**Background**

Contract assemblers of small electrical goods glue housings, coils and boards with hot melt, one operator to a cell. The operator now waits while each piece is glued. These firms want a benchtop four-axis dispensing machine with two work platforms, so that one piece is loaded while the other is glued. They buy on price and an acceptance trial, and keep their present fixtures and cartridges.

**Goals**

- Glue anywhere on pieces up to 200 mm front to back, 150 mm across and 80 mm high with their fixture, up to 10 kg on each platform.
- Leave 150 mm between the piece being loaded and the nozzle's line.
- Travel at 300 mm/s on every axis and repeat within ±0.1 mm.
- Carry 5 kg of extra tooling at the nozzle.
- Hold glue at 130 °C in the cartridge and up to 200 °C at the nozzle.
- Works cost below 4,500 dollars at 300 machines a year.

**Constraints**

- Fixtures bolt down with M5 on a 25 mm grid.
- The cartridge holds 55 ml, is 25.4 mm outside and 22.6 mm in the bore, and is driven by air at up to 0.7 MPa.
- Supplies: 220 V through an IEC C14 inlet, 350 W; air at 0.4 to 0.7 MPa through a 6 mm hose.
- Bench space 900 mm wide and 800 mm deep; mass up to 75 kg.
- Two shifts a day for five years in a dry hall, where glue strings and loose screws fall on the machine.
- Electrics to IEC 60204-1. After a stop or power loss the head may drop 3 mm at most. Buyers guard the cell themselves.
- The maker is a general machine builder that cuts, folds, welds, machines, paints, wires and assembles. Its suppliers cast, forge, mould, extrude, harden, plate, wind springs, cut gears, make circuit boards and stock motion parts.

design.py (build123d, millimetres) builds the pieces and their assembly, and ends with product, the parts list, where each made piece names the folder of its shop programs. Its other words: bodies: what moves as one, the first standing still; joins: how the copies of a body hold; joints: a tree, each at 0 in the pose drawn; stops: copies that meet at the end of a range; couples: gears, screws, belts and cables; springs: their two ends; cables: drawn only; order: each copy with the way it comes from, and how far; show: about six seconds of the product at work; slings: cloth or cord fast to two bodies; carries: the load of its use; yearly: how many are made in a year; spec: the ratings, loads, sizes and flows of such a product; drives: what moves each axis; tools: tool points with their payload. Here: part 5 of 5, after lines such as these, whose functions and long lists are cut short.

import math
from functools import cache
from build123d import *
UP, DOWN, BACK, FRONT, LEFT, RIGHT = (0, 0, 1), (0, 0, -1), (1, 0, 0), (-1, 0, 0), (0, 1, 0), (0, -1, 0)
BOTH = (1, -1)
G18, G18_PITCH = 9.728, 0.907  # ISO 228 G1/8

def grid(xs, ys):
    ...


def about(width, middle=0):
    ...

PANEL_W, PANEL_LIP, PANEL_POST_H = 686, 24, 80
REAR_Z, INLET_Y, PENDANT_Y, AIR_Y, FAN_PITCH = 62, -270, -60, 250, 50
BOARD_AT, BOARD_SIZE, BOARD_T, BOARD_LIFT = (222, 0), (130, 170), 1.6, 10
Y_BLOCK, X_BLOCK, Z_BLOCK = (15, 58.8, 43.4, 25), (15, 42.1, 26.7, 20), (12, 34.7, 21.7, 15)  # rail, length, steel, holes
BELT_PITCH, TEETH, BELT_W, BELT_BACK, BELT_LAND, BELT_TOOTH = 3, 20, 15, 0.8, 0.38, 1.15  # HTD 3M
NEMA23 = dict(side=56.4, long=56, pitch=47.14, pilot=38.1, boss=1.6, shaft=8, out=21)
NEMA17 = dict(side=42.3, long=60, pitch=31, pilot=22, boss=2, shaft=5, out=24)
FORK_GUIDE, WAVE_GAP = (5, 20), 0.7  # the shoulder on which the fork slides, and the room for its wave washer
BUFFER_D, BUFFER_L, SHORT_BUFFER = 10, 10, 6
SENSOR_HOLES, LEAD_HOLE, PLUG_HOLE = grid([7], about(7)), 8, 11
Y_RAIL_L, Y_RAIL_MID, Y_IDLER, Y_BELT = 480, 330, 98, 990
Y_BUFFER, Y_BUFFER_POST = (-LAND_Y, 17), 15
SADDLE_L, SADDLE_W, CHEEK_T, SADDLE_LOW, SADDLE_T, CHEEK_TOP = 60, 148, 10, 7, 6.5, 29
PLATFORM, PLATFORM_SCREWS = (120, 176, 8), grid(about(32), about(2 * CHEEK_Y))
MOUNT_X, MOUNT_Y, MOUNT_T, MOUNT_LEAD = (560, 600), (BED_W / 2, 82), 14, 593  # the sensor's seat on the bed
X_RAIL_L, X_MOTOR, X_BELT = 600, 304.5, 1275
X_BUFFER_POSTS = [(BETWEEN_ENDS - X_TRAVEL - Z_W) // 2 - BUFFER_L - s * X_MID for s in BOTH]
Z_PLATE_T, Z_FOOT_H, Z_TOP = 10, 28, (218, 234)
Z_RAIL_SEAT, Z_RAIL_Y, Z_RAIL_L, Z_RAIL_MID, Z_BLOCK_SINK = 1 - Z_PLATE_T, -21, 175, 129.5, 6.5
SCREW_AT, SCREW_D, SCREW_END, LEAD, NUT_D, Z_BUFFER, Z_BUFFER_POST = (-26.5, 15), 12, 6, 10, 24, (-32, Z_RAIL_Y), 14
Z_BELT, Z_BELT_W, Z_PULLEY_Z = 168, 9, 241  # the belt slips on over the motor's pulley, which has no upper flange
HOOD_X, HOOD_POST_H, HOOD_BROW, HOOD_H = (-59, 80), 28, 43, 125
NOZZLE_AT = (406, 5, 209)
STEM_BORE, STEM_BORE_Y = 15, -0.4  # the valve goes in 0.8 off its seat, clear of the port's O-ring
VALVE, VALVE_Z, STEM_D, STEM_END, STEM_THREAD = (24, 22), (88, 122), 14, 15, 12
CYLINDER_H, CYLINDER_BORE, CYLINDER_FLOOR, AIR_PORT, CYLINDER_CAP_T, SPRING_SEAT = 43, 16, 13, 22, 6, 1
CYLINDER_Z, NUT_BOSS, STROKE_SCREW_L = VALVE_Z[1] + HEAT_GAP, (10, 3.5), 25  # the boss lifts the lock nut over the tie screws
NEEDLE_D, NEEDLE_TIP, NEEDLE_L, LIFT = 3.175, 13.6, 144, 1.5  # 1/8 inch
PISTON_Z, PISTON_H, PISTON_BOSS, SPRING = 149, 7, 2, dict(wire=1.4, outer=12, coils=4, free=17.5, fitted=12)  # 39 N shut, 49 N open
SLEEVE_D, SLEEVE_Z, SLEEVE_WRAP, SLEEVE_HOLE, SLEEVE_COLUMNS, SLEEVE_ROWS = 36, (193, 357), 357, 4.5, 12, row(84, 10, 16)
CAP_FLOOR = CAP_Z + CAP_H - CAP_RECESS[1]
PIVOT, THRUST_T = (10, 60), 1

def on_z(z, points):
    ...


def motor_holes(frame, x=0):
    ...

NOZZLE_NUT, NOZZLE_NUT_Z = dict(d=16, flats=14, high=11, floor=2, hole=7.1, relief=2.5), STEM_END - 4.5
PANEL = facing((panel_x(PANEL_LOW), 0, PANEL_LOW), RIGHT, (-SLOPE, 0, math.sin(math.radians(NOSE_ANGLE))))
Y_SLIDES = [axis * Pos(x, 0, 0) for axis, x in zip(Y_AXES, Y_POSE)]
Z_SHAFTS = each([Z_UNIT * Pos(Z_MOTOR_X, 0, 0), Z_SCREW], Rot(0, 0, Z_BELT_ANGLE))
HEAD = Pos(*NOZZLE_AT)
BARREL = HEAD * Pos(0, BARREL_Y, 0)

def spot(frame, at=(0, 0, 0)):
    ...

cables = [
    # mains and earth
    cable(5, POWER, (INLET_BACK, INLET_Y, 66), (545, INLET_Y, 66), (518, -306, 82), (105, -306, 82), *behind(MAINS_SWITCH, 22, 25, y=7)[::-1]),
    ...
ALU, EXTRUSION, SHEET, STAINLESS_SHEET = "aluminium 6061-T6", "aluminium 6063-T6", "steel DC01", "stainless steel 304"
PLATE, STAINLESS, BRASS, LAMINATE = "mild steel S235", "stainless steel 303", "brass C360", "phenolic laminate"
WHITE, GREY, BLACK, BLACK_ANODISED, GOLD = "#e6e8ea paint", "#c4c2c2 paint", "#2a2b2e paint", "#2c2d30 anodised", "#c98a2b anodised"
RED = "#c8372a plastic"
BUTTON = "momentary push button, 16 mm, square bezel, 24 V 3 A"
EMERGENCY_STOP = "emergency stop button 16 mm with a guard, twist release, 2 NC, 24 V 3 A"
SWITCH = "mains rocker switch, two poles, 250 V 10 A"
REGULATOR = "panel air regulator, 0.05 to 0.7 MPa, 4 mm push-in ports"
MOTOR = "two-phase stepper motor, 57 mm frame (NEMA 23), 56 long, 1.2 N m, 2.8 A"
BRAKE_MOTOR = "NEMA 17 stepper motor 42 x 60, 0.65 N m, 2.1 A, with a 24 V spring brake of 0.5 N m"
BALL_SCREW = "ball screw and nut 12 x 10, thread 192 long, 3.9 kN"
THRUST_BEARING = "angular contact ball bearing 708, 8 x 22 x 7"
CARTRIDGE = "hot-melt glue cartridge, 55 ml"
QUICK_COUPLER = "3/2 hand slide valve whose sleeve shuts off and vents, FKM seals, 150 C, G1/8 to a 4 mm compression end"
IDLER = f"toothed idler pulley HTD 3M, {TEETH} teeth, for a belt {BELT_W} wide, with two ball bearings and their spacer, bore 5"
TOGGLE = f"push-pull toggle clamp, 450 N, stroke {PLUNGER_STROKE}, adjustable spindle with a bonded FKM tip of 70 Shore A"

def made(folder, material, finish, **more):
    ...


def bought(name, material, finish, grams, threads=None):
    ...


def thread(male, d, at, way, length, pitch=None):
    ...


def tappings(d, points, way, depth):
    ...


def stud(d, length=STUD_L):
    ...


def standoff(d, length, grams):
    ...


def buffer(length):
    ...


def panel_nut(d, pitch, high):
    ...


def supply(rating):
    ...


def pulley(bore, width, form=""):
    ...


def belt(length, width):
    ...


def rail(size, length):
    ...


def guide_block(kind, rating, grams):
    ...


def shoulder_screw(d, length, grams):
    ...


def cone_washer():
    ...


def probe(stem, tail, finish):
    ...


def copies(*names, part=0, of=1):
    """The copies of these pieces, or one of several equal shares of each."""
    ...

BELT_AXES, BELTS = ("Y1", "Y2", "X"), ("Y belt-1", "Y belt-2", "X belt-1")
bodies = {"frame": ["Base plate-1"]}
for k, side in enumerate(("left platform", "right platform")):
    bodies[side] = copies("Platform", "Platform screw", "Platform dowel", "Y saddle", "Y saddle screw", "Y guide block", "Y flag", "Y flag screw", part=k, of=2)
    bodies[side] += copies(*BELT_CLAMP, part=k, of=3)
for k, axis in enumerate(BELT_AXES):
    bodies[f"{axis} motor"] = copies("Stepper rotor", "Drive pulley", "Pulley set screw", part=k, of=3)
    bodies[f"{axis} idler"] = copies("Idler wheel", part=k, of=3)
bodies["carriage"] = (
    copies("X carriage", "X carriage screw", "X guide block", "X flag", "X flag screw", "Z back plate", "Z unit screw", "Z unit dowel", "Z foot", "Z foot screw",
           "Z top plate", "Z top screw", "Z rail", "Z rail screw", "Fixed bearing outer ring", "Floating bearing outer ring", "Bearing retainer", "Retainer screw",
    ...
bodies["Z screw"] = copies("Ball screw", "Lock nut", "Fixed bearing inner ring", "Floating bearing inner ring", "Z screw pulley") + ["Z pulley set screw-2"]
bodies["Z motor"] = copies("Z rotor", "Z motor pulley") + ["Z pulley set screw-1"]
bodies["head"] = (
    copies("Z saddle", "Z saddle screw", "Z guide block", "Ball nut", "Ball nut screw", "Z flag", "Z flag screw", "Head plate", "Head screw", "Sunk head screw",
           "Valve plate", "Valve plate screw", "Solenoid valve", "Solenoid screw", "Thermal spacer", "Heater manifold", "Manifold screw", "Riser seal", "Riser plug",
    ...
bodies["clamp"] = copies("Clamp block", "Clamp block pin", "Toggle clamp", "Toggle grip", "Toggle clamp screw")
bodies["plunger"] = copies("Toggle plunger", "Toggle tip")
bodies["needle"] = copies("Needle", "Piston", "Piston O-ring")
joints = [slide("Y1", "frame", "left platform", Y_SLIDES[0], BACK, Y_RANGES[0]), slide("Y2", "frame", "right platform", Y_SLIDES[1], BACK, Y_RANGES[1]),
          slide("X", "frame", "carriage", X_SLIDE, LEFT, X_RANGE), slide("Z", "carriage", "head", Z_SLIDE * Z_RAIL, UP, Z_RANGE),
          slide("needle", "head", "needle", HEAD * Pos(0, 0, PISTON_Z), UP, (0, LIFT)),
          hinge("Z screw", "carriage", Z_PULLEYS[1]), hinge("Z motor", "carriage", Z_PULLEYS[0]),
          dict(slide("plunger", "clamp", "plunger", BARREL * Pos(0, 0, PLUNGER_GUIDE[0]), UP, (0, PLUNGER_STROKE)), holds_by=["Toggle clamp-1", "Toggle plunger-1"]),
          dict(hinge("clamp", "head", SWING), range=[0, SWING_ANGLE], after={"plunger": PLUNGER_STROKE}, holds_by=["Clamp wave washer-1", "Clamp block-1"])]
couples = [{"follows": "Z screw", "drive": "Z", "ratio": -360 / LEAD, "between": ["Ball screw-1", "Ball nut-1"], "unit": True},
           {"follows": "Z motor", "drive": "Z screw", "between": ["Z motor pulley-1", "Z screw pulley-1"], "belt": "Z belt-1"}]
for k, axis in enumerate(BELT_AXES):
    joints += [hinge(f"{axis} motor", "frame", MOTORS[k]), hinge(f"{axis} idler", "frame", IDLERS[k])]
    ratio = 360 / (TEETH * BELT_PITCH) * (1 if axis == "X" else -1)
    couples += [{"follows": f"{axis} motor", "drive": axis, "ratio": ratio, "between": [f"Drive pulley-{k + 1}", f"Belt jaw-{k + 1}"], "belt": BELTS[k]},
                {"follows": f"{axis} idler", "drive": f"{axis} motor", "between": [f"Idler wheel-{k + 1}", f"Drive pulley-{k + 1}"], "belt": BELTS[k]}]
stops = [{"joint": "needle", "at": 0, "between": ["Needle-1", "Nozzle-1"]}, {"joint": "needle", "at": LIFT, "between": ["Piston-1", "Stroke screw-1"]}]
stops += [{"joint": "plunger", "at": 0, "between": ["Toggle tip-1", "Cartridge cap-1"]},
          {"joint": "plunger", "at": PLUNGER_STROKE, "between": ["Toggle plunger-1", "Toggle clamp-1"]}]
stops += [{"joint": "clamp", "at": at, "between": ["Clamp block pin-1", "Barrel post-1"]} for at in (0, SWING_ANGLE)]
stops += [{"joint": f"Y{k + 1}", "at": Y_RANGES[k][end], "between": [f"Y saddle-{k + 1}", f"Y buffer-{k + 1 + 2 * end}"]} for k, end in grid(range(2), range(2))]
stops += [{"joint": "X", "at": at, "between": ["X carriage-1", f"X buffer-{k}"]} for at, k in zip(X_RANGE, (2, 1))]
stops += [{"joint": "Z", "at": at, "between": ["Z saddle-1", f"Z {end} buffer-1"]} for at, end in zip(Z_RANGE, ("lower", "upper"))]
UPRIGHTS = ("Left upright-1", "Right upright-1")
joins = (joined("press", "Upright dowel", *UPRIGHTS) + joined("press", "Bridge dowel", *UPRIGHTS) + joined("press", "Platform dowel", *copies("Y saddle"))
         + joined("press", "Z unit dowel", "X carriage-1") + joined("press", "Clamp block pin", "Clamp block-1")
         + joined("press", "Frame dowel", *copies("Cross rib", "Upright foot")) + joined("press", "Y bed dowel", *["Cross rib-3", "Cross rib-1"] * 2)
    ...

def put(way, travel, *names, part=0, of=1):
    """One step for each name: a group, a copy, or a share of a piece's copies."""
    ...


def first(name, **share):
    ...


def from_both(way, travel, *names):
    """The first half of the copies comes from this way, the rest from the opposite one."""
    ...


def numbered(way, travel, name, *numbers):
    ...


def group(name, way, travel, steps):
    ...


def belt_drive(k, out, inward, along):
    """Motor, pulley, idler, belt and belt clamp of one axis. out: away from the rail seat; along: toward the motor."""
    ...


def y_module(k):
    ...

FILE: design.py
def pinned_frame():
    """Ribs and upright feet, each with its dowels pressed in."""
    steps, bed_dowels = [], {"Cross rib-1": (2, 4), "Cross rib-3": (1, 3)}
    for host, dowel in zip(copies("Cross rib", "Upright foot"), copies("Frame dowel")):
        above = numbered(UP, 15, "Y bed dowel", *bed_dowels[host]) if host in bed_dowels else []
        steps += group(f"pinned {host.lower().replace('-', ' ')}", UP, 30, first(host) + put(DOWN, 15, dowel) + above)
    return steps


def bridge_side(k):
    share, (outside, inside) = dict(part=k, of=2), (LEFT, RIGHT)[::BOTH[k]]
    plate = first(("Idler end plate", "Motor end plate")[k]) + put(BACK, 35, "Core dowel", **share)
    steps = (first(UPRIGHTS[k]) + put(inside, 20, "Upright dowel", "Bridge dowel", **share) + group(f"beam seat {k + 1}", inside, 20, plate)
             + put(inside, 45, "Bridge screw", **share))
    return group(("left side", "right side")[k], outside, 20, steps)


OUT_OF_PANEL = list(PANEL.z_axis.direction)
INTO_PANEL = [-v for v in OUT_OF_PANEL]
PANEL_BOND = ("Panel earth nut", "Panel earth tag", "Panel earth screw")
shell = first("Base shell") + put(DOWN, 10, "Panel earth nut-2")
control_panel = (first("Control panel") + put(DOWN, 10, *PANEL_BOND, of=3)
                 + put(OUT_OF_PANEL, 40, "Push button + Green button cap + Red button cap", "Stop button + Stop button head", "Mains switch + Mains switch rocker")
                 + put(INTO_PANEL, 45, "Button nut", "Air regulator + Regulator knob") + put(OUT_OF_PANEL, 40, "Regulator ring nut"))
rear_panel = (first("Rear panel") + put(FRONT, 30, "Inlet clinch nut", "Fan") + put(BACK, 45, "Fan screw", "Mains inlet", "Inlet screw", "Pendant socket", "Air inlet")
              + put(FRONT, 20, "Rear socket nut") + put(FRONT, 10, *PANEL_BOND, part=2, of=3))
x_carriage = first("X carriage") + put(FRONT, 30, "Z unit dowel", "X flag", "X flag screw")
beam = (first("Beam core") + put(FRONT, 30, "X rail", "X rail screw") + belt_drive(2, FRONT, BACK, RIGHT) + numbered(RIGHT, 420, "X guide block", 1, 3)
        + numbered(RIGHT, 420, "X guide block", 2, 4) + put(FRONT, 30, "Home sensor", "Sensor screw", part=2, of=4)
        + group("X slide", FRONT, 40, x_carriage) + put(FRONT, 30, "X carriage screw") + put(FRONT, 20, "Belt jaw screw", part=2, of=3))
z_saddle = (first("Z saddle") + put(DOWN, 150, "Ball screw + Ball nut", "Ball nut screw") + put(DOWN, 15, "Floating bearing inner ring + Floating bearing outer ring"))
z_top = (first("Z top plate") + put(DOWN, 15, "Z upper buffer") + [step for k in range(2) for step in put(UP, 25, "Fixed bearing inner ring + Fixed bearing outer ring", part=k, of=2)]
         + put(UP, 20, "Bearing retainer", "Retainer screw") + put(DOWN, 45, "Z motor + Z rotor + Z brake") + put(UP, 20, "Z motor screw", "Hood standoff"))
z_unit = (first("Z back plate") + put(UP, 15, "Z top dowel") + put(FRONT, 30, "Z rail", "Z rail screw") + put(UP, 120, "Z guide block-1", "Z guide block-2")
          + group("Z slide", FRONT, 50, z_saddle)
          + put(FRONT, 45, "Z saddle screw") + group("Z foot and buffer", DOWN, 60, first("Z foot") + put(UP, 15, "Z buffer standoff", "Z lower buffer", "Preload spring")) + put(BACK, 25, "Z foot dowel", "Z foot screw")
          + group("Z drive", UP, 100, z_top) + put(UP, 40, "Z top screw", "Lock nut", "Z motor pulley", "Z screw pulley")
          + put(Z_SHAFTS[0].x_axis.direction, 10, "Z pulley set screw") + [{"put": ["Z belt-1"], "in_place": "threaded"}] + put(DOWN, 240, "Z front cover")
          + numbered(LEFT, 15, "Z front cover screw", 1, 2, 3) + numbered(RIGHT, 15, "Z front cover screw", 4, 5, 6) + numbered(FRONT, 15, "Z front cover screw", 7, 8))
seals = (first("Seal cartridge") + put(DOWN, 10, "Plug O-ring-1", "Backing ring-1", "Needle seal-1") + put(UP, 10, "Plug O-ring-2", "Backing ring-2", "Needle seal-2"))
needle = first("Needle") + put(UP, 15, "Piston", "Piston O-ring")
valve = (first("Valve body") + group("needle seals", UP, 25, seals) + put(UP, 25, "Cylinder insulator", "Air cylinder") + group("needle and piston", UP, 165, needle)
         + put(UP, 25, "Valve spring", "Cylinder cap") + put(UP, 60, "Tie screw") + put(UP, 25, "Stroke screw", "Stroke lock nut")
         + put(FRONT, 15, "Air fitting", "Bleed screw"))
hot_end = (first("Heater manifold") + put(UP, 15, "Riser seal", "Riser plug") + put(RIGHT, 10, "Port O-ring-1") + put(LEFT, 10, "Port O-ring-2")
           + [{"group": "valve", "steps": valve}, {"put": ["@valve"], "path": [[0, 2 * STEM_BORE_Y, 0], [0, 0, 150]]}]
           + put(LEFT, 60, "Valve washer", "Valve screw", "Feed block", "Feed block screw", "Valve heater", "Thermal cut-out", "Valve probe")
           + put(FRONT, 20, "Heater set screw") + put(DOWN, 25, "Port O-ring-3", "Nozzle", "Nozzle nut"))
head_plate = (first("Head plate") + from_both(BACK, 15, "Head dowel") + group("valve seat", FRONT, 30, first("Valve plate") + put(FRONT, 15, "Manifold dowel"))
              + put(BACK, 25, "Valve plate screw") + put(LEFT, 20, "Socket bracket", "Socket bracket screw")
              + put(FRONT, 30, "Solenoid valve", "Solenoid screw", "Head terminal block", "Terminal block screw"))
post = first("Barrel post") + put(RIGHT, 30, "Barrel base") + put(RIGHT, 30, "Barrel holder screw", of=2)
chamber = first("Heating chamber") + put(UP, 165, "Barrel heater")
cap = first("Cartridge cap") + put(DOWN, 10, "Cap O-ring") + put(FRONT, 15, "Coupler seal", "Air coupler + Coupler sleeve")
clamp = (first("Clamp block") + put(DOWN, 15, "Clamp block pin") + put(FRONT, 20, "Toggle clamp + Toggle grip + Toggle plunger + Toggle tip")
         + [{"put": copies("Toggle clamp screw", part=k, of=2), "path": [[-14, 0, 0], [0, y, 0]]} for k, y in enumerate(about(60))])


def conduit_end(k):
    share = dict(part=k, of=2)
    steps = first("Conduit bracket", **share) + put(UP, 15, "Conduit gland", **share) + put(DOWN, 15, "Gland nut", **share)
    return group(f"conduit end {k + 1}", UP, 20, steps) + put(UP, 20, "Conduit bracket screw", **share)


# Every screw and nut of the drives, guides, platforms and head goes in with thread lock, save those of the hot end, which is held through spring washers.
# The tension screws set each belt from outside, as the forks slide under their wave washers.
# The spacer ring follows the barrel guard: with a film of silicone grease, a sleeve pushes it down the chamber's lead-in onto the heater's edge.
order = (

    first("Base plate") + put(DOWN, 20, "Rubber foot") + pinned_frame() + put(DOWN, 35, "Rib screw", "Upright foot screw")
    + bridge_side(0) + bridge_side(1) + from_both(RIGHT, 45, "Upright screw")
    + put(UP, 100, "Motor supply", "Control supply") + put(DOWN, 25, "Supply screw")
    + put(UP, 100, "Stepper driver", "Stop relay", "Terminal strip", "Electrics screw", "Vent valve", "Vent valve screw", "Earth tag", "Earth screw", "Board standoff", "Controller board", "Board screw", "Panel standoff")
    + group("controls", FRONT, 80, control_panel) + from_both(UP, 15, "Panel screw") + y_module(0) + y_module(1)
    + put(UP, 30, "Platform", "Platform screw")
    + group("beam", FRONT, 120, beam) + put(BACK, 40, "Core screw") + put(LEFT, 40, "Tension screw", part=2, of=3)
    + put(RIGHT, 10, "X buffer standoff") + put(LEFT, 10, "Long X buffer standoff") + from_both(RIGHT, 10, "X buffer")
    + put(FRONT, 30, "Beam front cover") + from_both(UP, 15, "Beam front screw") + put(BACK, 90, "Beam rear cover", "Beam rear screw") + put(UP, 10, "Grommet-1")
    + put(LEFT, 15, "Harness cover", "Harness cover screw") + put(RIGHT, 40, "Pendant hook", "Hook screw")
    + group("Z unit", FRONT, 100, z_unit) + put(BACK, 30, "Z unit screw") + put(RIGHT, 20, "Z right cover")
    + put(RIGHT, 60, "Drag chain") + put(UP, 20, "Chain anchor screw") + put(BACK, 30, "Chain spacer") + put(LEFT, 80, "Chain end nut") + put(UP, 35, "Chain end screw")
    + group("hood", LEFT, 90, first("Z hood") + put(BACK, 10, "Grommet-2")) + put(UP, 15, "Hood screw") + conduit_end(0)
    + put(LEFT, 20, "Z left cover") + put(LEFT, 10, "Lead grommet") + put(BACK, 20, "Z flag", "Z flag screw")
    + from_both(LEFT, 15, "Z side cover screw") + put(LEFT, 25, "Home sensor", "Sensor screw", part=3, of=4)
    + group("head plates", FRONT, 30, head_plate) + put(FRONT, 30, "Head screw", "Sunk head screw") + conduit_end(1)
    + put(FRONT, 30, "Thermal spacer") + group("hot end", FRONT, 60, hot_end) + put(FRONT, 50, "Manifold washer", "Manifold screw", "Nozzle guard")
    + from_both(RIGHT, 15, "Guard screw")
    + group("post", FRONT, 60, post) + put(FRONT, 40, "Post screw") + group("neck", UP, 340, first("Feed neck") + put(DOWN, 10, "Plug O-ring-3")) + put(UP, 290, "Cartridge O-ring")
    + group("chamber", UP, 290, chamber) + put(UP, 30, "Heater socket") + put(RIGHT, 20, "Heater socket nut", "Heater plug")
    + put(UP, 290, "Barrel guard") + put(UP, 15, "Guard spacer ring")
    + put(UP, 290, "Barrel clamp") + put(RIGHT, 30, "Barrel holder screw", part=1, of=2) + put(FRONT, 20, "Barrel probe", "Chamber set screw", "Neck probe")
    + put(UP, 290, "Glue cartridge + Cartridge piston") + group("cap", UP, 130, cap)
    + put(UP, 10, "Clamp wave washer") + group("swing clamp", UP, 100, clamp) + put(UP, 85, "Clamp thrust washer", "Clamp block screw")
    + group("shell", FRONT, 630, shell) + from_both(LEFT, 15, "Shell screw") + put(UP, 10, *PANEL_BOND[1:], part=1, of=3)
    + group("sockets and fan", BACK, 50, rear_panel) + put(BACK, 15, "Rear panel screw"))

product = {
    "name": "Four-axis dual-platform hot-melt dispensing machine",
    "yearly": 300,
    "pieces": {
        # base
        "Base plate": made("base_plate", ALU, "aluminium"),
        "Rubber foot": bought("rubber foot 40 x 12 with an M8 stud", "rubber", "black rubber", 28, [stud(8, 10)]),
        "Cross rib": made("cross_rib", ALU, "aluminium"),
        "Rib screw": {"bought": "ISO4762 M6x20"},
        "Upright foot": made("upright_foot", ALU, "aluminium"),
        "Frame dowel": {"bought": "ISO2338 5x16"},
        "Upright foot screw": {"bought": "ISO4762 M8x25"},
        "Right upright": made("right_upright", ALU, GREY),
        "Left upright": made("left_upright", ALU, GREY),
        "Upright screw": {"bought": "ISO4762 M6x35"},
        "Upright dowel": {"bought": "ISO2338 5x16"},
        "Harness cover": made("harness_cover", SHEET, GREY),
        "Harness cover screw": {"bought": "ISO7380 M3x6", "finish": "stainless steel"},
        "Pendant hook": made("pendant_hook", SHEET, WHITE),
        "Hook screw": {"bought": "ISO4762 M4x8", "finish": "stainless steel"},
        "Base shell": made("base_shell", SHEET, WHITE),
        "Shell screw": {"bought": "ISO7380 M4x8", "finish": "stainless steel"},
        "Control panel": made("control_panel", SHEET, "#34363a paint"),
        "Panel earth nut": {"bought": "CLINCH M4"},
        "Panel earth tag": bought("ring terminal M4 for the earth wire", "copper", "tin", 1),
        "Panel earth screw": {"bought": "ISO7380 M4x5", "finish": "stainless steel"},
        "Panel standoff": standoff(4, PANEL_POST_H, 26),
        "Panel screw": {"bought": "ISO7380 M4x8", "finish": "stainless steel"},
        "Push button": bought(BUTTON, "PC", "black plastic", 8, [thread(True, 16, (0, 0, 0), DOWN, 12, 1)]),
        "Green button cap": bought(BUTTON, "PC", "#2f9c7c plastic", 1),
        "Red button cap": bought(BUTTON, "PC", RED, 1),
        "Stop button": bought(EMERGENCY_STOP, "PC", "#f08a1c plastic", 18, [thread(True, 16, (0, 0, 0), DOWN, 12, 1)]),
        "Stop button head": bought(EMERGENCY_STOP, "PC", RED, 3),
        "Button nut": panel_nut(16, 1, 3),
        "Mains switch": bought(SWITCH, "PA6", "black plastic", 9),
        "Mains switch rocker": bought(SWITCH, "PC", "#8c2420 plastic", 1),
        "Air regulator": bought(REGULATOR, "aluminium", "aluminium", 130, [thread(True, 26, (0, 0, 0), UP, 10, 1.5)]),
        "Regulator knob": bought(REGULATOR, "acetal (POM)", "black plastic", 8),
        "Regulator ring nut": bought("regulator ring nut M26 x 1.5", "acetal (POM)", "#c8452c plastic", 3, [thread(False, 26, (0, 0, 0), UP, 7, 1.5)]),
        # electrics
        "Rear panel": made("rear_panel", SHEET, WHITE),
        "Rear panel screw": {"bought": "ISO7380 M4x8", "finish": "stainless steel"},
        "Fan": bought("fan 60 x 25, 24 V 2 W", "PBT-GF30", "black plastic", 60, tappings(4, on_z(0, grid(about(FAN_PITCH), about(FAN_PITCH))), DOWN, 10)),
        "Fan screw": {"bought": "ISO7380 M4x10", "finish": "stainless steel"},
        "Mains inlet": bought("IEC C14 mains inlet with filter and fuse T 3.15 A, 250 V", "PA6", "black plastic", 55),
        "Inlet clinch nut": {"bought": "CLINCH M3"},
        "Inlet screw": {"bought": "ISO7380 M3x8", "finish": "stainless steel"},
        "Pendant socket": bought("GX16 panel socket, 6 pins, 5 A", "zinc", "chrome", 12, [thread(True, 16, (0, 0, 0), DOWN, 12, 1)]),
        "Air inlet": bought("push-in bulkhead Y fitting, 6 mm to two of 4 mm, 1 MPa", "brass", "nickel", 18, [thread(True, 16, (0, 0, 0), DOWN, 12, 1)]),
        "Rear socket nut": panel_nut(16, 1, 3),
        "Motor supply": supply("48 V 200 W, 4.4 A"),
        "Control supply": supply("24 V 350 W, 14.6 A"),
        "Supply screw": {"bought": "ISO4762 M4x16"},
        "Stepper driver": bought("microstepping driver, 20 to 70 V, 4.2 A peak, with a ready contact that opens on a fault or low voltage", "aluminium", "black paint", 230),
        "Stop relay": bought("DC contactor, coil 24 V 1.8 W, 60 V 20 A, makes 300 A, with an auxiliary make contact", "PC", "dark grey plastic", 140),
        "Terminal strip": bought("barrier terminal strip, 6 ways, 15 A 600 V", "PA6", "black plastic", 45),
        "Vent valve": bought("3/2 solenoid air valve, 24 V 2.5 W, 8 bar, 4 mm push-in ports", "aluminium", "black paint", 60),
        "Vent valve screw": {"bought": "ISO4762 M3x20"},
        "Electrics screw": {"bought": "ISO4762 M4x12"},
        "Earth tag": bought("ring terminal M4 for the earth wire", "copper", "tin", 1),
        "Earth screw": {"bought": "ISO4762 M4x12"},
        "Controller board": made("controller_board", "FR4", "green"),
        "Board standoff": standoff(3, BOARD_LIFT, 2),
        "Board screw": {"bought": "ISO7380 M3x6", "finish": "stainless steel"},
        # belt drives of Y1, Y2 and X
        "Stepper motor": bought(MOTOR, "laminated steel", "black paint", 520),
        "Stepper rotor": bought(MOTOR, "steel", "ground steel", 180),
        "Motor screw": {"bought": "ISO4762 M4x12"},
        "Drive pulley": pulley(NEMA23["shaft"], BELT_W),
        "Pulley set screw": {"bought": "ISO4026 M4x4"},
        "Idler fork": made("idler_fork", ALU, "aluminium"),
        "Idler wheel": bought(IDLER, "aluminium", "aluminium", 12),
        "Idler hub": bought(IDLER, "bearing steel", "ground steel", 3),
        "Idler pin": bought("parallel pin 5 h8 x 26, a sliding fit in the bearings", "steel", "ground steel", 4),
        "Fork lock screw": shoulder_screw(*FORK_GUIDE, 5.5),
        "Fork wave washer": bought("wave washer 5.3 x 9, 1.2 free, 0.7 fitted", "spring steel", "bright steel", 0.15),
        "Tension screw": {"bought": "ISO4762 M3x16"},
        "Y belt": belt(Y_BELT, BELT_W),
        "X belt": belt(X_BELT, BELT_W),
        "Belt jaw": made("belt_jaw", ALU, "aluminium"),
        "Belt backing": made("belt_backing", ALU, "aluminium"),
        "Belt clamp screw": {"bought": "ISO7380 M3x10"},
        "Belt jaw screw": {"bought": "ISO4762 M3x10"},
        "Home sensor": bought("slotted optical home sensor, 24 V 15 mA, NPN", "PC", "black plastic", 3),
        "Sensor screw": {"bought": "ISO7380 M3x8", "finish": "stainless steel"},
        "Lead grommet": dict(bought("rubber grommet for an 8 mm hole, 8 x 5, 1.5 mm panel", "rubber", "black rubber", 0.5), flexible=True),
        # Y axes
        "Y bed": made("y_bed", EXTRUSION, "aluminium"),
        "Y bed dowel": {"bought": "ISO2338 5x16"},
        "Y sensor mount": made("y_sensor_mount", ALU, "aluminium"),
        "Lead bush": dict(bought(f"slit nylon snap bush for a hole of {PLUG_HOLE}, {MOUNT_T} long", "PA6", "black plastic", 0.4), flexible=True),
        "Sensor mount screw": {"bought": "ISO4762 M4x40"},
        "Y bed screw": {"bought": "ISO4762 M5x20"},
        "Y rail": rail(15, Y_RAIL_L),
        "Y guide block": guide_block(Y_BLOCK, "long, 6.37 kN", 92),
        "Y rail screw": {"bought": "ISO4762 M3x12"},
        "Y front block": made("y_front_block", ALU, "aluminium"),
        "Y rear block": made("y_rear_block", ALU, "aluminium"),
        "End block screw": {"bought": "ISO4762 M4x20"},
        "Y buffer standoff": standoff(4, Y_BUFFER_POST, 5),
        "Y buffer": buffer(BUFFER_L),
        "Y cover": made("y_cover", SHEET, WHITE),
        "Y cover screw": {"bought": "ISO7380 M3x8", "finish": "stainless steel"},
        "Y saddle": made("y_saddle", ALU, "aluminium"),
        "Y saddle screw": {"bought": "ISO4762 M3x6"},
        "Platform": made("platform", ALU, "aluminium"),
        "Platform screw": {"bought": "ISO4762 M5x12", "finish": "stainless steel"},
        "Platform dowel": {"bought": "ISO2338 5x16"},
        "Y flag": made("y_flag", STAINLESS_SHEET, "stainless steel"),
        "Y flag screw": {"bought": "ISO7380 M3x6", "finish": "stainless steel"},
        # X axis
        "Beam core": made("beam_core", EXTRUSION, "aluminium"),
        "Motor end plate": made("motor_end_plate", ALU, "aluminium"),
        "Idler end plate": made("idler_end_plate", ALU, "aluminium"),
        "Core screw": {"bought": "ISO4762 M6x20"},
        "Core dowel": {"bought": "ISO2338 5x16"},
        "Bridge screw": {"bought": "ISO4762 M6x12"},
        "Bridge dowel": {"bought": "ISO2338 5x16"},
        "X rail": rail(15, X_RAIL_L),
        "X guide block": guide_block(X_BLOCK, "standard, 4.61 kN", 59),
        "X rail screw": {"bought": "ISO4762 M3x12"},
        "X buffer standoff": standoff(4, X_BUFFER_POSTS[0], 7),
        "Long X buffer standoff": standoff(4, X_BUFFER_POSTS[1], 17),
        "X buffer": buffer(BUFFER_L),
        "Beam front cover": made("beam_front_cover", SHEET, WHITE),
        "Beam front screw": {"bought": "ISO7380 M3x6", "finish": "stainless steel"},
        "Beam rear cover": made("beam_rear_cover", SHEET, WHITE),
        "Beam rear screw": {"bought": "ISO7380 M3x6", "finish": "stainless steel"},
        "X carriage": made("x_carriage", ALU, BLACK_ANODISED),
        "X carriage screw": {"bought": "ISO4762 M3x8"},
        "X flag": made("x_flag", STAINLESS_SHEET, "stainless steel"),
        "X flag screw": {"bought": "ISO7380 M3x6", "finish": "stainless steel"},
        "Drag chain": dict(bought("cable drag chain 13 x 22, R38, 23 links with end brackets", "PA6", "black plastic", 130), flexible=True),
        "Chain anchor screw": {"bought": "ISO7380 M3x8", "finish": "stainless steel"},
        "Grommet": dict(bought("oval rubber grommet for a slot 32 x 18", "rubber", "black rubber", 1.3), flexible=True),
        # Z unit
        "Z back plate": made("z_back_plate", ALU, BLACK_ANODISED),
        "Z unit screw": {"bought": "ISO4762 M5x25"},
        "Z unit dowel": {"bought": "ISO2338 5x16"},
        "Z foot": made("z_foot", ALU, BLACK_ANODISED),
        "Z foot screw": {"bought": "ISO4762 M4x12"},
        "Z foot dowel": {"bought": "ISO2338 5x16"},
        "Z top dowel": {"bought": "ISO2338 5x16"},
        "Z top plate": made("z_top_plate", ALU, BLACK_ANODISED),
        "Z top screw": {"bought": "ISO4762 M5x20"},
        "Z rail": rail(12, Z_RAIL_L),
        "Z guide block": guide_block(Z_BLOCK, "standard, 2.84 kN", 34),
        "Z rail screw": {"bought": "ISO4762 M3x12"},
        "Ball screw": bought(BALL_SCREW, "bearing steel", "bright steel", 175, [thread(True, 8, (0, 0, Z_TOP[1] - 1), UP, 8, 1)]),
        "Ball nut": bought(BALL_SCREW, "bearing steel", "grey steel", 137),
        "Ball nut screw": {"bought": "ISO4762 M4x16"},
        "Fixed bearing inner ring": bought(THRUST_BEARING, "bearing steel", "ground steel", 4),
        "Fixed bearing outer ring": bought(THRUST_BEARING, "bearing steel", "ground steel", 8),
        "Bearing retainer": made("bearing_retainer", STAINLESS_SHEET, "stainless steel"),
        "Retainer screw": {"bought": "ISO4762 M3x8"},
        "Lock nut": bought("bearing lock nut M8 x 1", "steel", "blackened steel", 5, [thread(False, 8, (0, 0, 0), UP, 6.5, 1)]),
        "Floating bearing inner ring": {"bought": "BEARING 688"},
        "Floating bearing outer ring": {"bought": "BEARING 688"},
        "Preload spring": bought("wave spring 12 x 15.8 for a bearing, 3 free, 2 fitted", "spring steel", "bright steel", 0.5),
        "Z motor": bought(BRAKE_MOTOR, "laminated steel", "black paint", 380, tappings(3, on_z(0, motor_holes(NEMA17)), DOWN, 5)),
        "Z rotor": bought(BRAKE_MOTOR, "steel", "ground steel", 110),
        "Z brake": bought(BRAKE_MOTOR, "steel", "zinc steel", 170),
        "Z motor screw": {"bought": "ISO4762 M3x10"},
        "Z motor pulley": pulley(NEMA17["shaft"], Z_BELT_W, ", one flange"),
        "Z screw pulley": pulley(SCREW_END, Z_BELT_W),
        "Z pulley set screw": {"bought": "ISO4026 M4x4"},
        "Z belt": belt(Z_BELT, Z_BELT_W),
        "Z saddle": made("z_saddle", ALU, "aluminium"),
        "Z saddle screw": {"bought": "ISO4762 M3x16"},
        "Z flag": made("z_flag", STAINLESS_SHEET, "stainless steel"),
        "Z flag screw": {"bought": "ISO7380 M3x6", "finish": "stainless steel"},
        "Z buffer standoff": standoff(4, Z_BUFFER_POST, 5),
        "Z lower buffer": buffer(BUFFER_L),
        "Z upper buffer": buffer(SHORT_BUFFER),
        "Z front cover": made("z_front_cover", SHEET, BLACK),
        "Z front cover screw": {"bought": "ISO7380 M3x6", "finish": "stainless steel"},
        "Z right cover": made("z_right_cover", SHEET, BLACK),
        "Z left cover": made("z_left_cover", SHEET, BLACK),
        "Z side cover screw": {"bought": "ISO7380 M3x6", "finish": "stainless steel"},
        "Z hood": made("z_hood", SHEET, BLACK),
        "Hood standoff": standoff(3, HOOD_POST_H, 5),
        "Hood screw": {"bought": "ISO4762 M3x6"},
        "Chain spacer": made("chain_spacer", ALU, "aluminium"),
        "Chain end screw": {"bought": "ISO4762 M3x25"},
        "Chain end nut": {"bought": "ISO4032 M3"},
        "Conduit bracket": made("conduit_bracket", PLATE, BLACK),
        "Conduit bracket screw": {"bought": "ISO7380 M3x8", "finish": "stainless steel"},
        "Conduit gland": bought("gland M25 for corrugated conduit 25", "PA6", "black plastic", 12, [thread(True, 25, (0, 0, 0), DOWN, 8, 1.5)]),
        "Gland nut": bought("gland lock nut M25 x 1.5", "PA6", "black plastic", 2, [thread(False, 25, (0, 0, 0), UP, 5, 1.5)]),
        # hot-melt head
        "Head plate": made("head_plate", ALU, BLACK_ANODISED),
        "Head screw": {"bought": "ISO4762 M4x20", "finish": "stainless steel"},
        "Sunk head screw": {"bought": "ISO4762 M4x16"},
        "Valve plate": made("valve_plate", ALU, BLACK_ANODISED),
        "Valve plate screw": {"bought": "ISO4762 M5x12"},
        "Solenoid valve": bought("3/2 solenoid air valve, 24 V 2.5 W, 8 bar, 4 mm push-in ports", "aluminium", "black paint", 60),
        "Solenoid screw": {"bought": "ISO4762 M3x20"},
        "Head terminal block": bought("spring terminal block, 12 ways, 8 A", "PA6", "black plastic", 16),
        "Terminal block screw": {"bought": "ISO4762 M3x8"},
        "Head dowel": {"bought": "ISO2338 5x16"},
        "Manifold dowel": {"bought": "ISO2338 5x20", "finish": "stainless steel"},
        "Thermal spacer": bought("steatite ceramic spacer 4.3 x 10 x 6, 1000 C", "ceramic", "white ceramic", 1),
        "Heater manifold": made("heater_manifold", ALU, BLACK_ANODISED),
        "Manifold washer": cone_washer(),
        "Manifold screw": {"bought": "ISO4762 M4x40", "finish": "stainless steel"},
        "Riser seal": bought("flat sealing ring DIN 7603 8 x 12 x 1, copper, for M8", "copper, annealed", "copper", 0.54),
        "Riser plug": bought("screw plug DIN908 M8x1, steel, hexagon socket 4", "steel", "zinc steel", 5.1, [thread(True, 8, (0, 0, 0), DOWN, 8, 1)]),
        "Valve heater": bought("high-density heater cartridge 24 V 50 W, 6 across, 30 long", "stainless steel", "stainless steel", 5),
        "Heater set screw": {"bought": "ISO4026 M3x10"},
        "Thermal cut-out": bought("bimetal thermal cut-out 225 C, 10 A, reset by hand, M4 stud", "ceramic", "black plastic", 7, [stud(4)]),
        "Valve probe": probe(6, 10, "stainless steel"),
        "Nozzle guard": made("nozzle_guard", SHEET, BLACK),
        "Guard screw": {"bought": "ISO7380 M3x6", "finish": "stainless steel"},
        "Valve body": made("valve_body", STAINLESS, "stainless steel", threads=[thread(True, STEM_THREAD, (0, 0, STEM_END), UP, 7.5, 1)]),
        "Valve washer": cone_washer(),
        "Valve screw": {"bought": "ISO4762 M4x35", "finish": "stainless steel"},
        "Port O-ring": {"bought": "ORING 6x1.5", "material": "rubber FKM"},
        "Nozzle": made("nozzle", STAINLESS, "stainless steel"),
        "Nozzle nut": made("nozzle_nut", STAINLESS, "stainless steel", threads=[thread(False, STEM_THREAD, (0, 0, NOZZLE_NUT["high"]), DOWN, 6.5, 1)]),
        "Bleed screw": bought("knurled bleed screw M5 with a sealing face", "stainless steel", "stainless steel", 16, [stud(5)]),
        "Seal cartridge": made("seal_cartridge", BRASS, "brass"),
        "Plug O-ring": {"bought": "ORING 9.5x1.5", "material": "rubber FKM"},
        "Backing ring": bought("PTFE back-up ring 3.2 x 6.2 x 1", "PTFE", "white plastic", 0.1),
        "Needle seal": {"bought": "ORING 3x1.8", "material": "rubber FKM"},
        "Needle": made("needle", "stainless steel 420", "ground steel"),
        "Piston": made("piston", BRASS, "brass"),
        "Piston O-ring": {"bought": "ORING 13x1.5", "material": "rubber FKM"},
        "Valve spring": made("valve_spring", "stainless steel 304", "stainless steel"),
        "Cylinder insulator": bought("mica insulating washer 3.2 x 6 x 2, 500 C", "mica", "grey ceramic", 0.1),
        "Air cylinder": made("air_cylinder", ALU, GOLD),
        "Cylinder cap": made("cylinder_cap", ALU, GOLD, threads=tappings(5, [(0, 0, SPRING_SEAT)], UP, CYLINDER_CAP_T + NUT_BOSS[1] - SPRING_SEAT)),
        "Tie screw": {"bought": "ISO4762 M3x55"},
        "Stroke screw": {"bought": "ISO4026 M5x25", "finish": "stainless steel"},
        "Stroke lock nut": {"bought": "ISO4035 M5"},
        "Air fitting": bought("push-in fitting M5 for 4 mm tube, stainless with FKM seals, 200 C", "stainless steel", "stainless steel", 5, [stud(5, 3.5)]),
        "Feed block": made("feed_block", STAINLESS, "stainless steel"),
        "Feed block screw": {"bought": "ISO4762 M4x50", "finish": "stainless steel"},
        "Feed neck": made("feed_neck", STAINLESS, "stainless steel"),
        "Neck probe": probe(4, 46, "stainless steel"),
        "Cartridge O-ring": {"bought": "ORING 6x2", "material": "rubber FKM"},
        "Barrel post": made("barrel_post", ALU, BLACK_ANODISED),
        "Post screw": {"bought": "ISO4762 M4x20"},
        "Barrel base": made("barrel_base", LAMINATE, "#3f6b68 plastic"),
        "Barrel clamp": made("barrel_clamp", LAMINATE, "black plastic"),
        "Barrel holder screw": {"bought": "ISO4762 M4x20"},
        "Chamber set screw": {"bought": "ISO4026 M4x10"},
        "Heating chamber": made("heating_chamber", EXTRUSION, "aluminium"),
        "Barrel heater": bought("wrap-round heater mat 24 V 50 W with a sensor hole, thermostat and thermal fuse 150 C", "silicone", "black plastic", 25),
        "Guard spacer ring": {"bought": "ORING 30x2.5", "material": "rubber FKM"},
        "Barrel guard": made("barrel_guard", SHEET, BLACK),
        "Barrel probe": bought("PT1000 temperature sensor, M5, with a sprung 4 mm cone tip (15 N, pushed in 2), 250 C", "stainless steel", "blackened steel", 11, [stud(5, 7)]),
        "Glue cartridge": bought(CARTRIDGE, "aluminium", "aluminium", 75),
        "Cartridge piston": bought(CARTRIDGE, "PTFE", "white plastic", 3),
        "Cartridge cap": made("cartridge_cap", ALU, "#45474b anodised"),
        "Cap O-ring": {"bought": "ORING 19x2", "material": "rubber FKM"},
        "Coupler seal": bought("flat sealing ring DIN 7603 10 x 13.5 x 1, copper, for G1/8", "copper, annealed", "copper", 0.55),
        "Air coupler": bought(QUICK_COUPLER, "brass", "nickel", 45, [thread(True, G18, (0, 0, 0), DOWN, 7, G18_PITCH)]),
        "Coupler sleeve": bought(QUICK_COUPLER, "aluminium", "#2f8fc0 paint", 10),
        "Clamp block": made("clamp_block", ALU, BLACK_ANODISED),
        "Clamp block screw": shoulder_screw(*PIVOT, 51),
        "Clamp thrust washer": bought("bronze thrust washer 10 x 16 x 1", "bronze", "bronze", 1),
        "Clamp wave washer": bought("wave washer 10.2 x 14, 1.8 free, 1 fitted, 80 N", "spring steel", "blackened steel", 0.3),
        "Clamp block pin": {"bought": "ISO2338 5x16"},
        "Toggle clamp": bought(TOGGLE, "steel", "zinc steel", 88),
        "Toggle plunger": bought(TOGGLE, "steel", "zinc steel", 35),
        "Toggle tip": bought(TOGGLE, "rubber FKM", "black rubber", 2),
        "Toggle grip": bought(TOGGLE, "PVC", RED, 6),
        "Toggle clamp screw": {"bought": "ISO4762 M4x12"},
        "Socket bracket": made("socket_bracket", PLATE, BLACK),
        "Socket bracket screw": {"bought": "ISO7380 M3x8", "finish": "stainless steel"},
        "Heater socket": bought("GX12 panel socket, 4 pins, 5 A", "zinc", "chrome", 6, [thread(True, 12, (0, 0, 0), UP, 11, 1)]),
        "Heater socket nut": panel_nut(12, 1, 2.5),
        "Heater plug": bought("GX12 cable plug, 4 pins, 5 A", "zinc", "chrome", 12, [thread(False, 12, (0, 0, 6), UP, 5, 1)]),
    },
    "bodies": bodies,
    "joins": joins,
    "joints": joints,
    "stops": stops,
    "couples": couples,
    "slings": [["Drag chain-1", "frame", "carriage"]],
    "springs": [{"copy": "Valve spring-1", "from": ["needle", spot(HEAD, (0, 0, PISTON_Z + PISTON_H))],
                 "to": ["head", spot(HEAD, (0, 0, PISTON_Z + PISTON_H + SPRING["fitted"]))]}],
    "drives": [{"joint": axis, "by": [f"Stepper motor-{k + 1}", f"Stepper rotor-{k + 1}"], "rated": 60, "peak": 110, "speed": 300} for k, axis in enumerate(BELT_AXES)]
              + [{"joint": "Z", "by": ["Z motor-1", "Z rotor-1"], "rated": 120, "peak": 180, "speed": 300, "brake": True}],
    "tools": [{"on": "Nozzle-1", "at": list(NOZZLE_AT), "payload_kg": 5}]
             + [{"on": f"Platform-{k + 1}", "at": spot(at, (0, 0, CHEEK_TOP + PLATFORM[2])), "payload_kg": 10} for k, at in enumerate(Y_SLIDES)],
    "carries": [{"on": [copy], "newtons": 100} for copy in copies("Platform")],
    # 220 V 1.6 A: inlet with filter and T 3.15 A fuse > two-pole switch > terminal strip > both supplies; earth to a screw of its own in the base plate,
    # and from the plate by a wire each to control panel, shell and rear panel, whose clinch nuts are masked against the powder.
    # 48 V 4.4 A: motor supply > stop relay > four drivers (4.2 A peak). The stop button cuts the coils of the stop relay and the board's heater relay, the Z brake
    # and the air valve. The relays hold themselves by the stop relay's auxiliary contact, so they stay off until the operator resets them.
    # The drivers' four ready contacts lie in series and gate the brake's supply without the processor: a fault or the loss of 48 V sets the brake.
    # The processor reads the same chain; if it stays closed after a stop, the relay has stuck, and the drivers stay disabled.
    # 24 V 14.6 A: control supply > board (16 A plug, 1.5 mm2) > three fuses. 8 A: valve heaters 3 x 2.1 A. 3 A: barrel heater 2.1 A.
    # 1.5 A: brake 0.25 A, air and vent valves 0.2 A, fan 0.08 A, relays 0.1 A, sensors 0.06 A, converter 0.12 A.
    # 5 V 0.5 A: converter on the board, for the processor, the drivers' inputs and the pendant.
    # Y1, Y2 motors (2.8 A): a driver each, 4 x 0.5 mm2 under the deck. X motor (2.8 A): its driver, through the left upright and the beam.
    # Z motor (2.1 A) and brake: its driver and the board's brake output, 6 x 0.5 mm2 through upright, beam and drag chain. The motors have no encoders.
    # Four home sensors, seven buttons and the stop button's second contact: board inputs, a cable each. Fan and pendant socket: board plugs.
    # Head cable (2 x 0.75, 2 x 0.34 and 8 x 0.14 mm2 in FEP, through drag chain and conduit): two heater outputs, the air valve's output and three PT1000 inputs of the board;
    # the valve heaters run in parallel behind their cut-out, the barrel heater through the GX12 plug.
    # Air, 0.7 MPa: inlet > two regulators > vent valve > slide valve, which vents the cartridge by hand > cartridge cap, and solenoid valve > air cylinder.
    # The vent valve's coil lies in parallel with the stop relay's: a stop or the loss of 24 V vents the cartridge until the operator resets.
    "cables": cables,
    "order": order,
    "show": [{"move": {"Y1": 180, "X": 100, "Y2": -390}, "seconds": 1.3},
             {"move": {"Z": -60}, "seconds": 0.3}, {"move": {"needle": LIFT}, "seconds": 0.1},
             {"move": {"X": 185}, "seconds": 0.4}, {"move": {"Y1": 245}, "seconds": 0.3}, {"move": {"X": 100}, "seconds": 0.4}, {"move": {"Y1": 180}, "seconds": 0.3},
             {"move": {"needle": 0, "Z": 10}, "seconds": 0.3},
             {"move": {"Y1": -60, "X": -195, "Y2": -155}, "seconds": 1.1},
             {"move": {"Z": -60}, "seconds": 0.3}, {"move": {"needle": LIFT}, "seconds": 0.1},
             {"move": {"X": -110}, "seconds": 0.4}, {"move": {"Y2": -90}, "seconds": 0.3},
             {"move": {"needle": 0, "Z": 0}, "seconds": 0.3}, {"move": {"X": 0, "Y1": 0, "Y2": 0}, "seconds": 0.5}],
    "spec": {"grams": 65000,
             "volts": 220, "watts": 350, "hot": {**dict.fromkeys(copies("Valve heater"), 200), "Barrel heater-1": 130},
             "loads": [{"on": "Toggle clamp-1", "newtons": 280, "way": list(UP), "at": spot(BARREL, (0, 0, CAP_FLOOR))},
                       {"on": "Feed neck-1", "newtons": 280, "way": list(DOWN), "at": spot(BARREL, (0, 0, SLEEVE_Z[0]))}],
             "flows": [{"of": "hot-melt glue", "bar": 7, "in": spot(BARREL, (0, 0, SLEEVE_Z[0] + 20)), "out": spot(HEAD, (0, 0, 0.5)),
                        "open": {"needle": LIFT}, "shut": {"needle": 0}, "bore": 0.8}]},
}
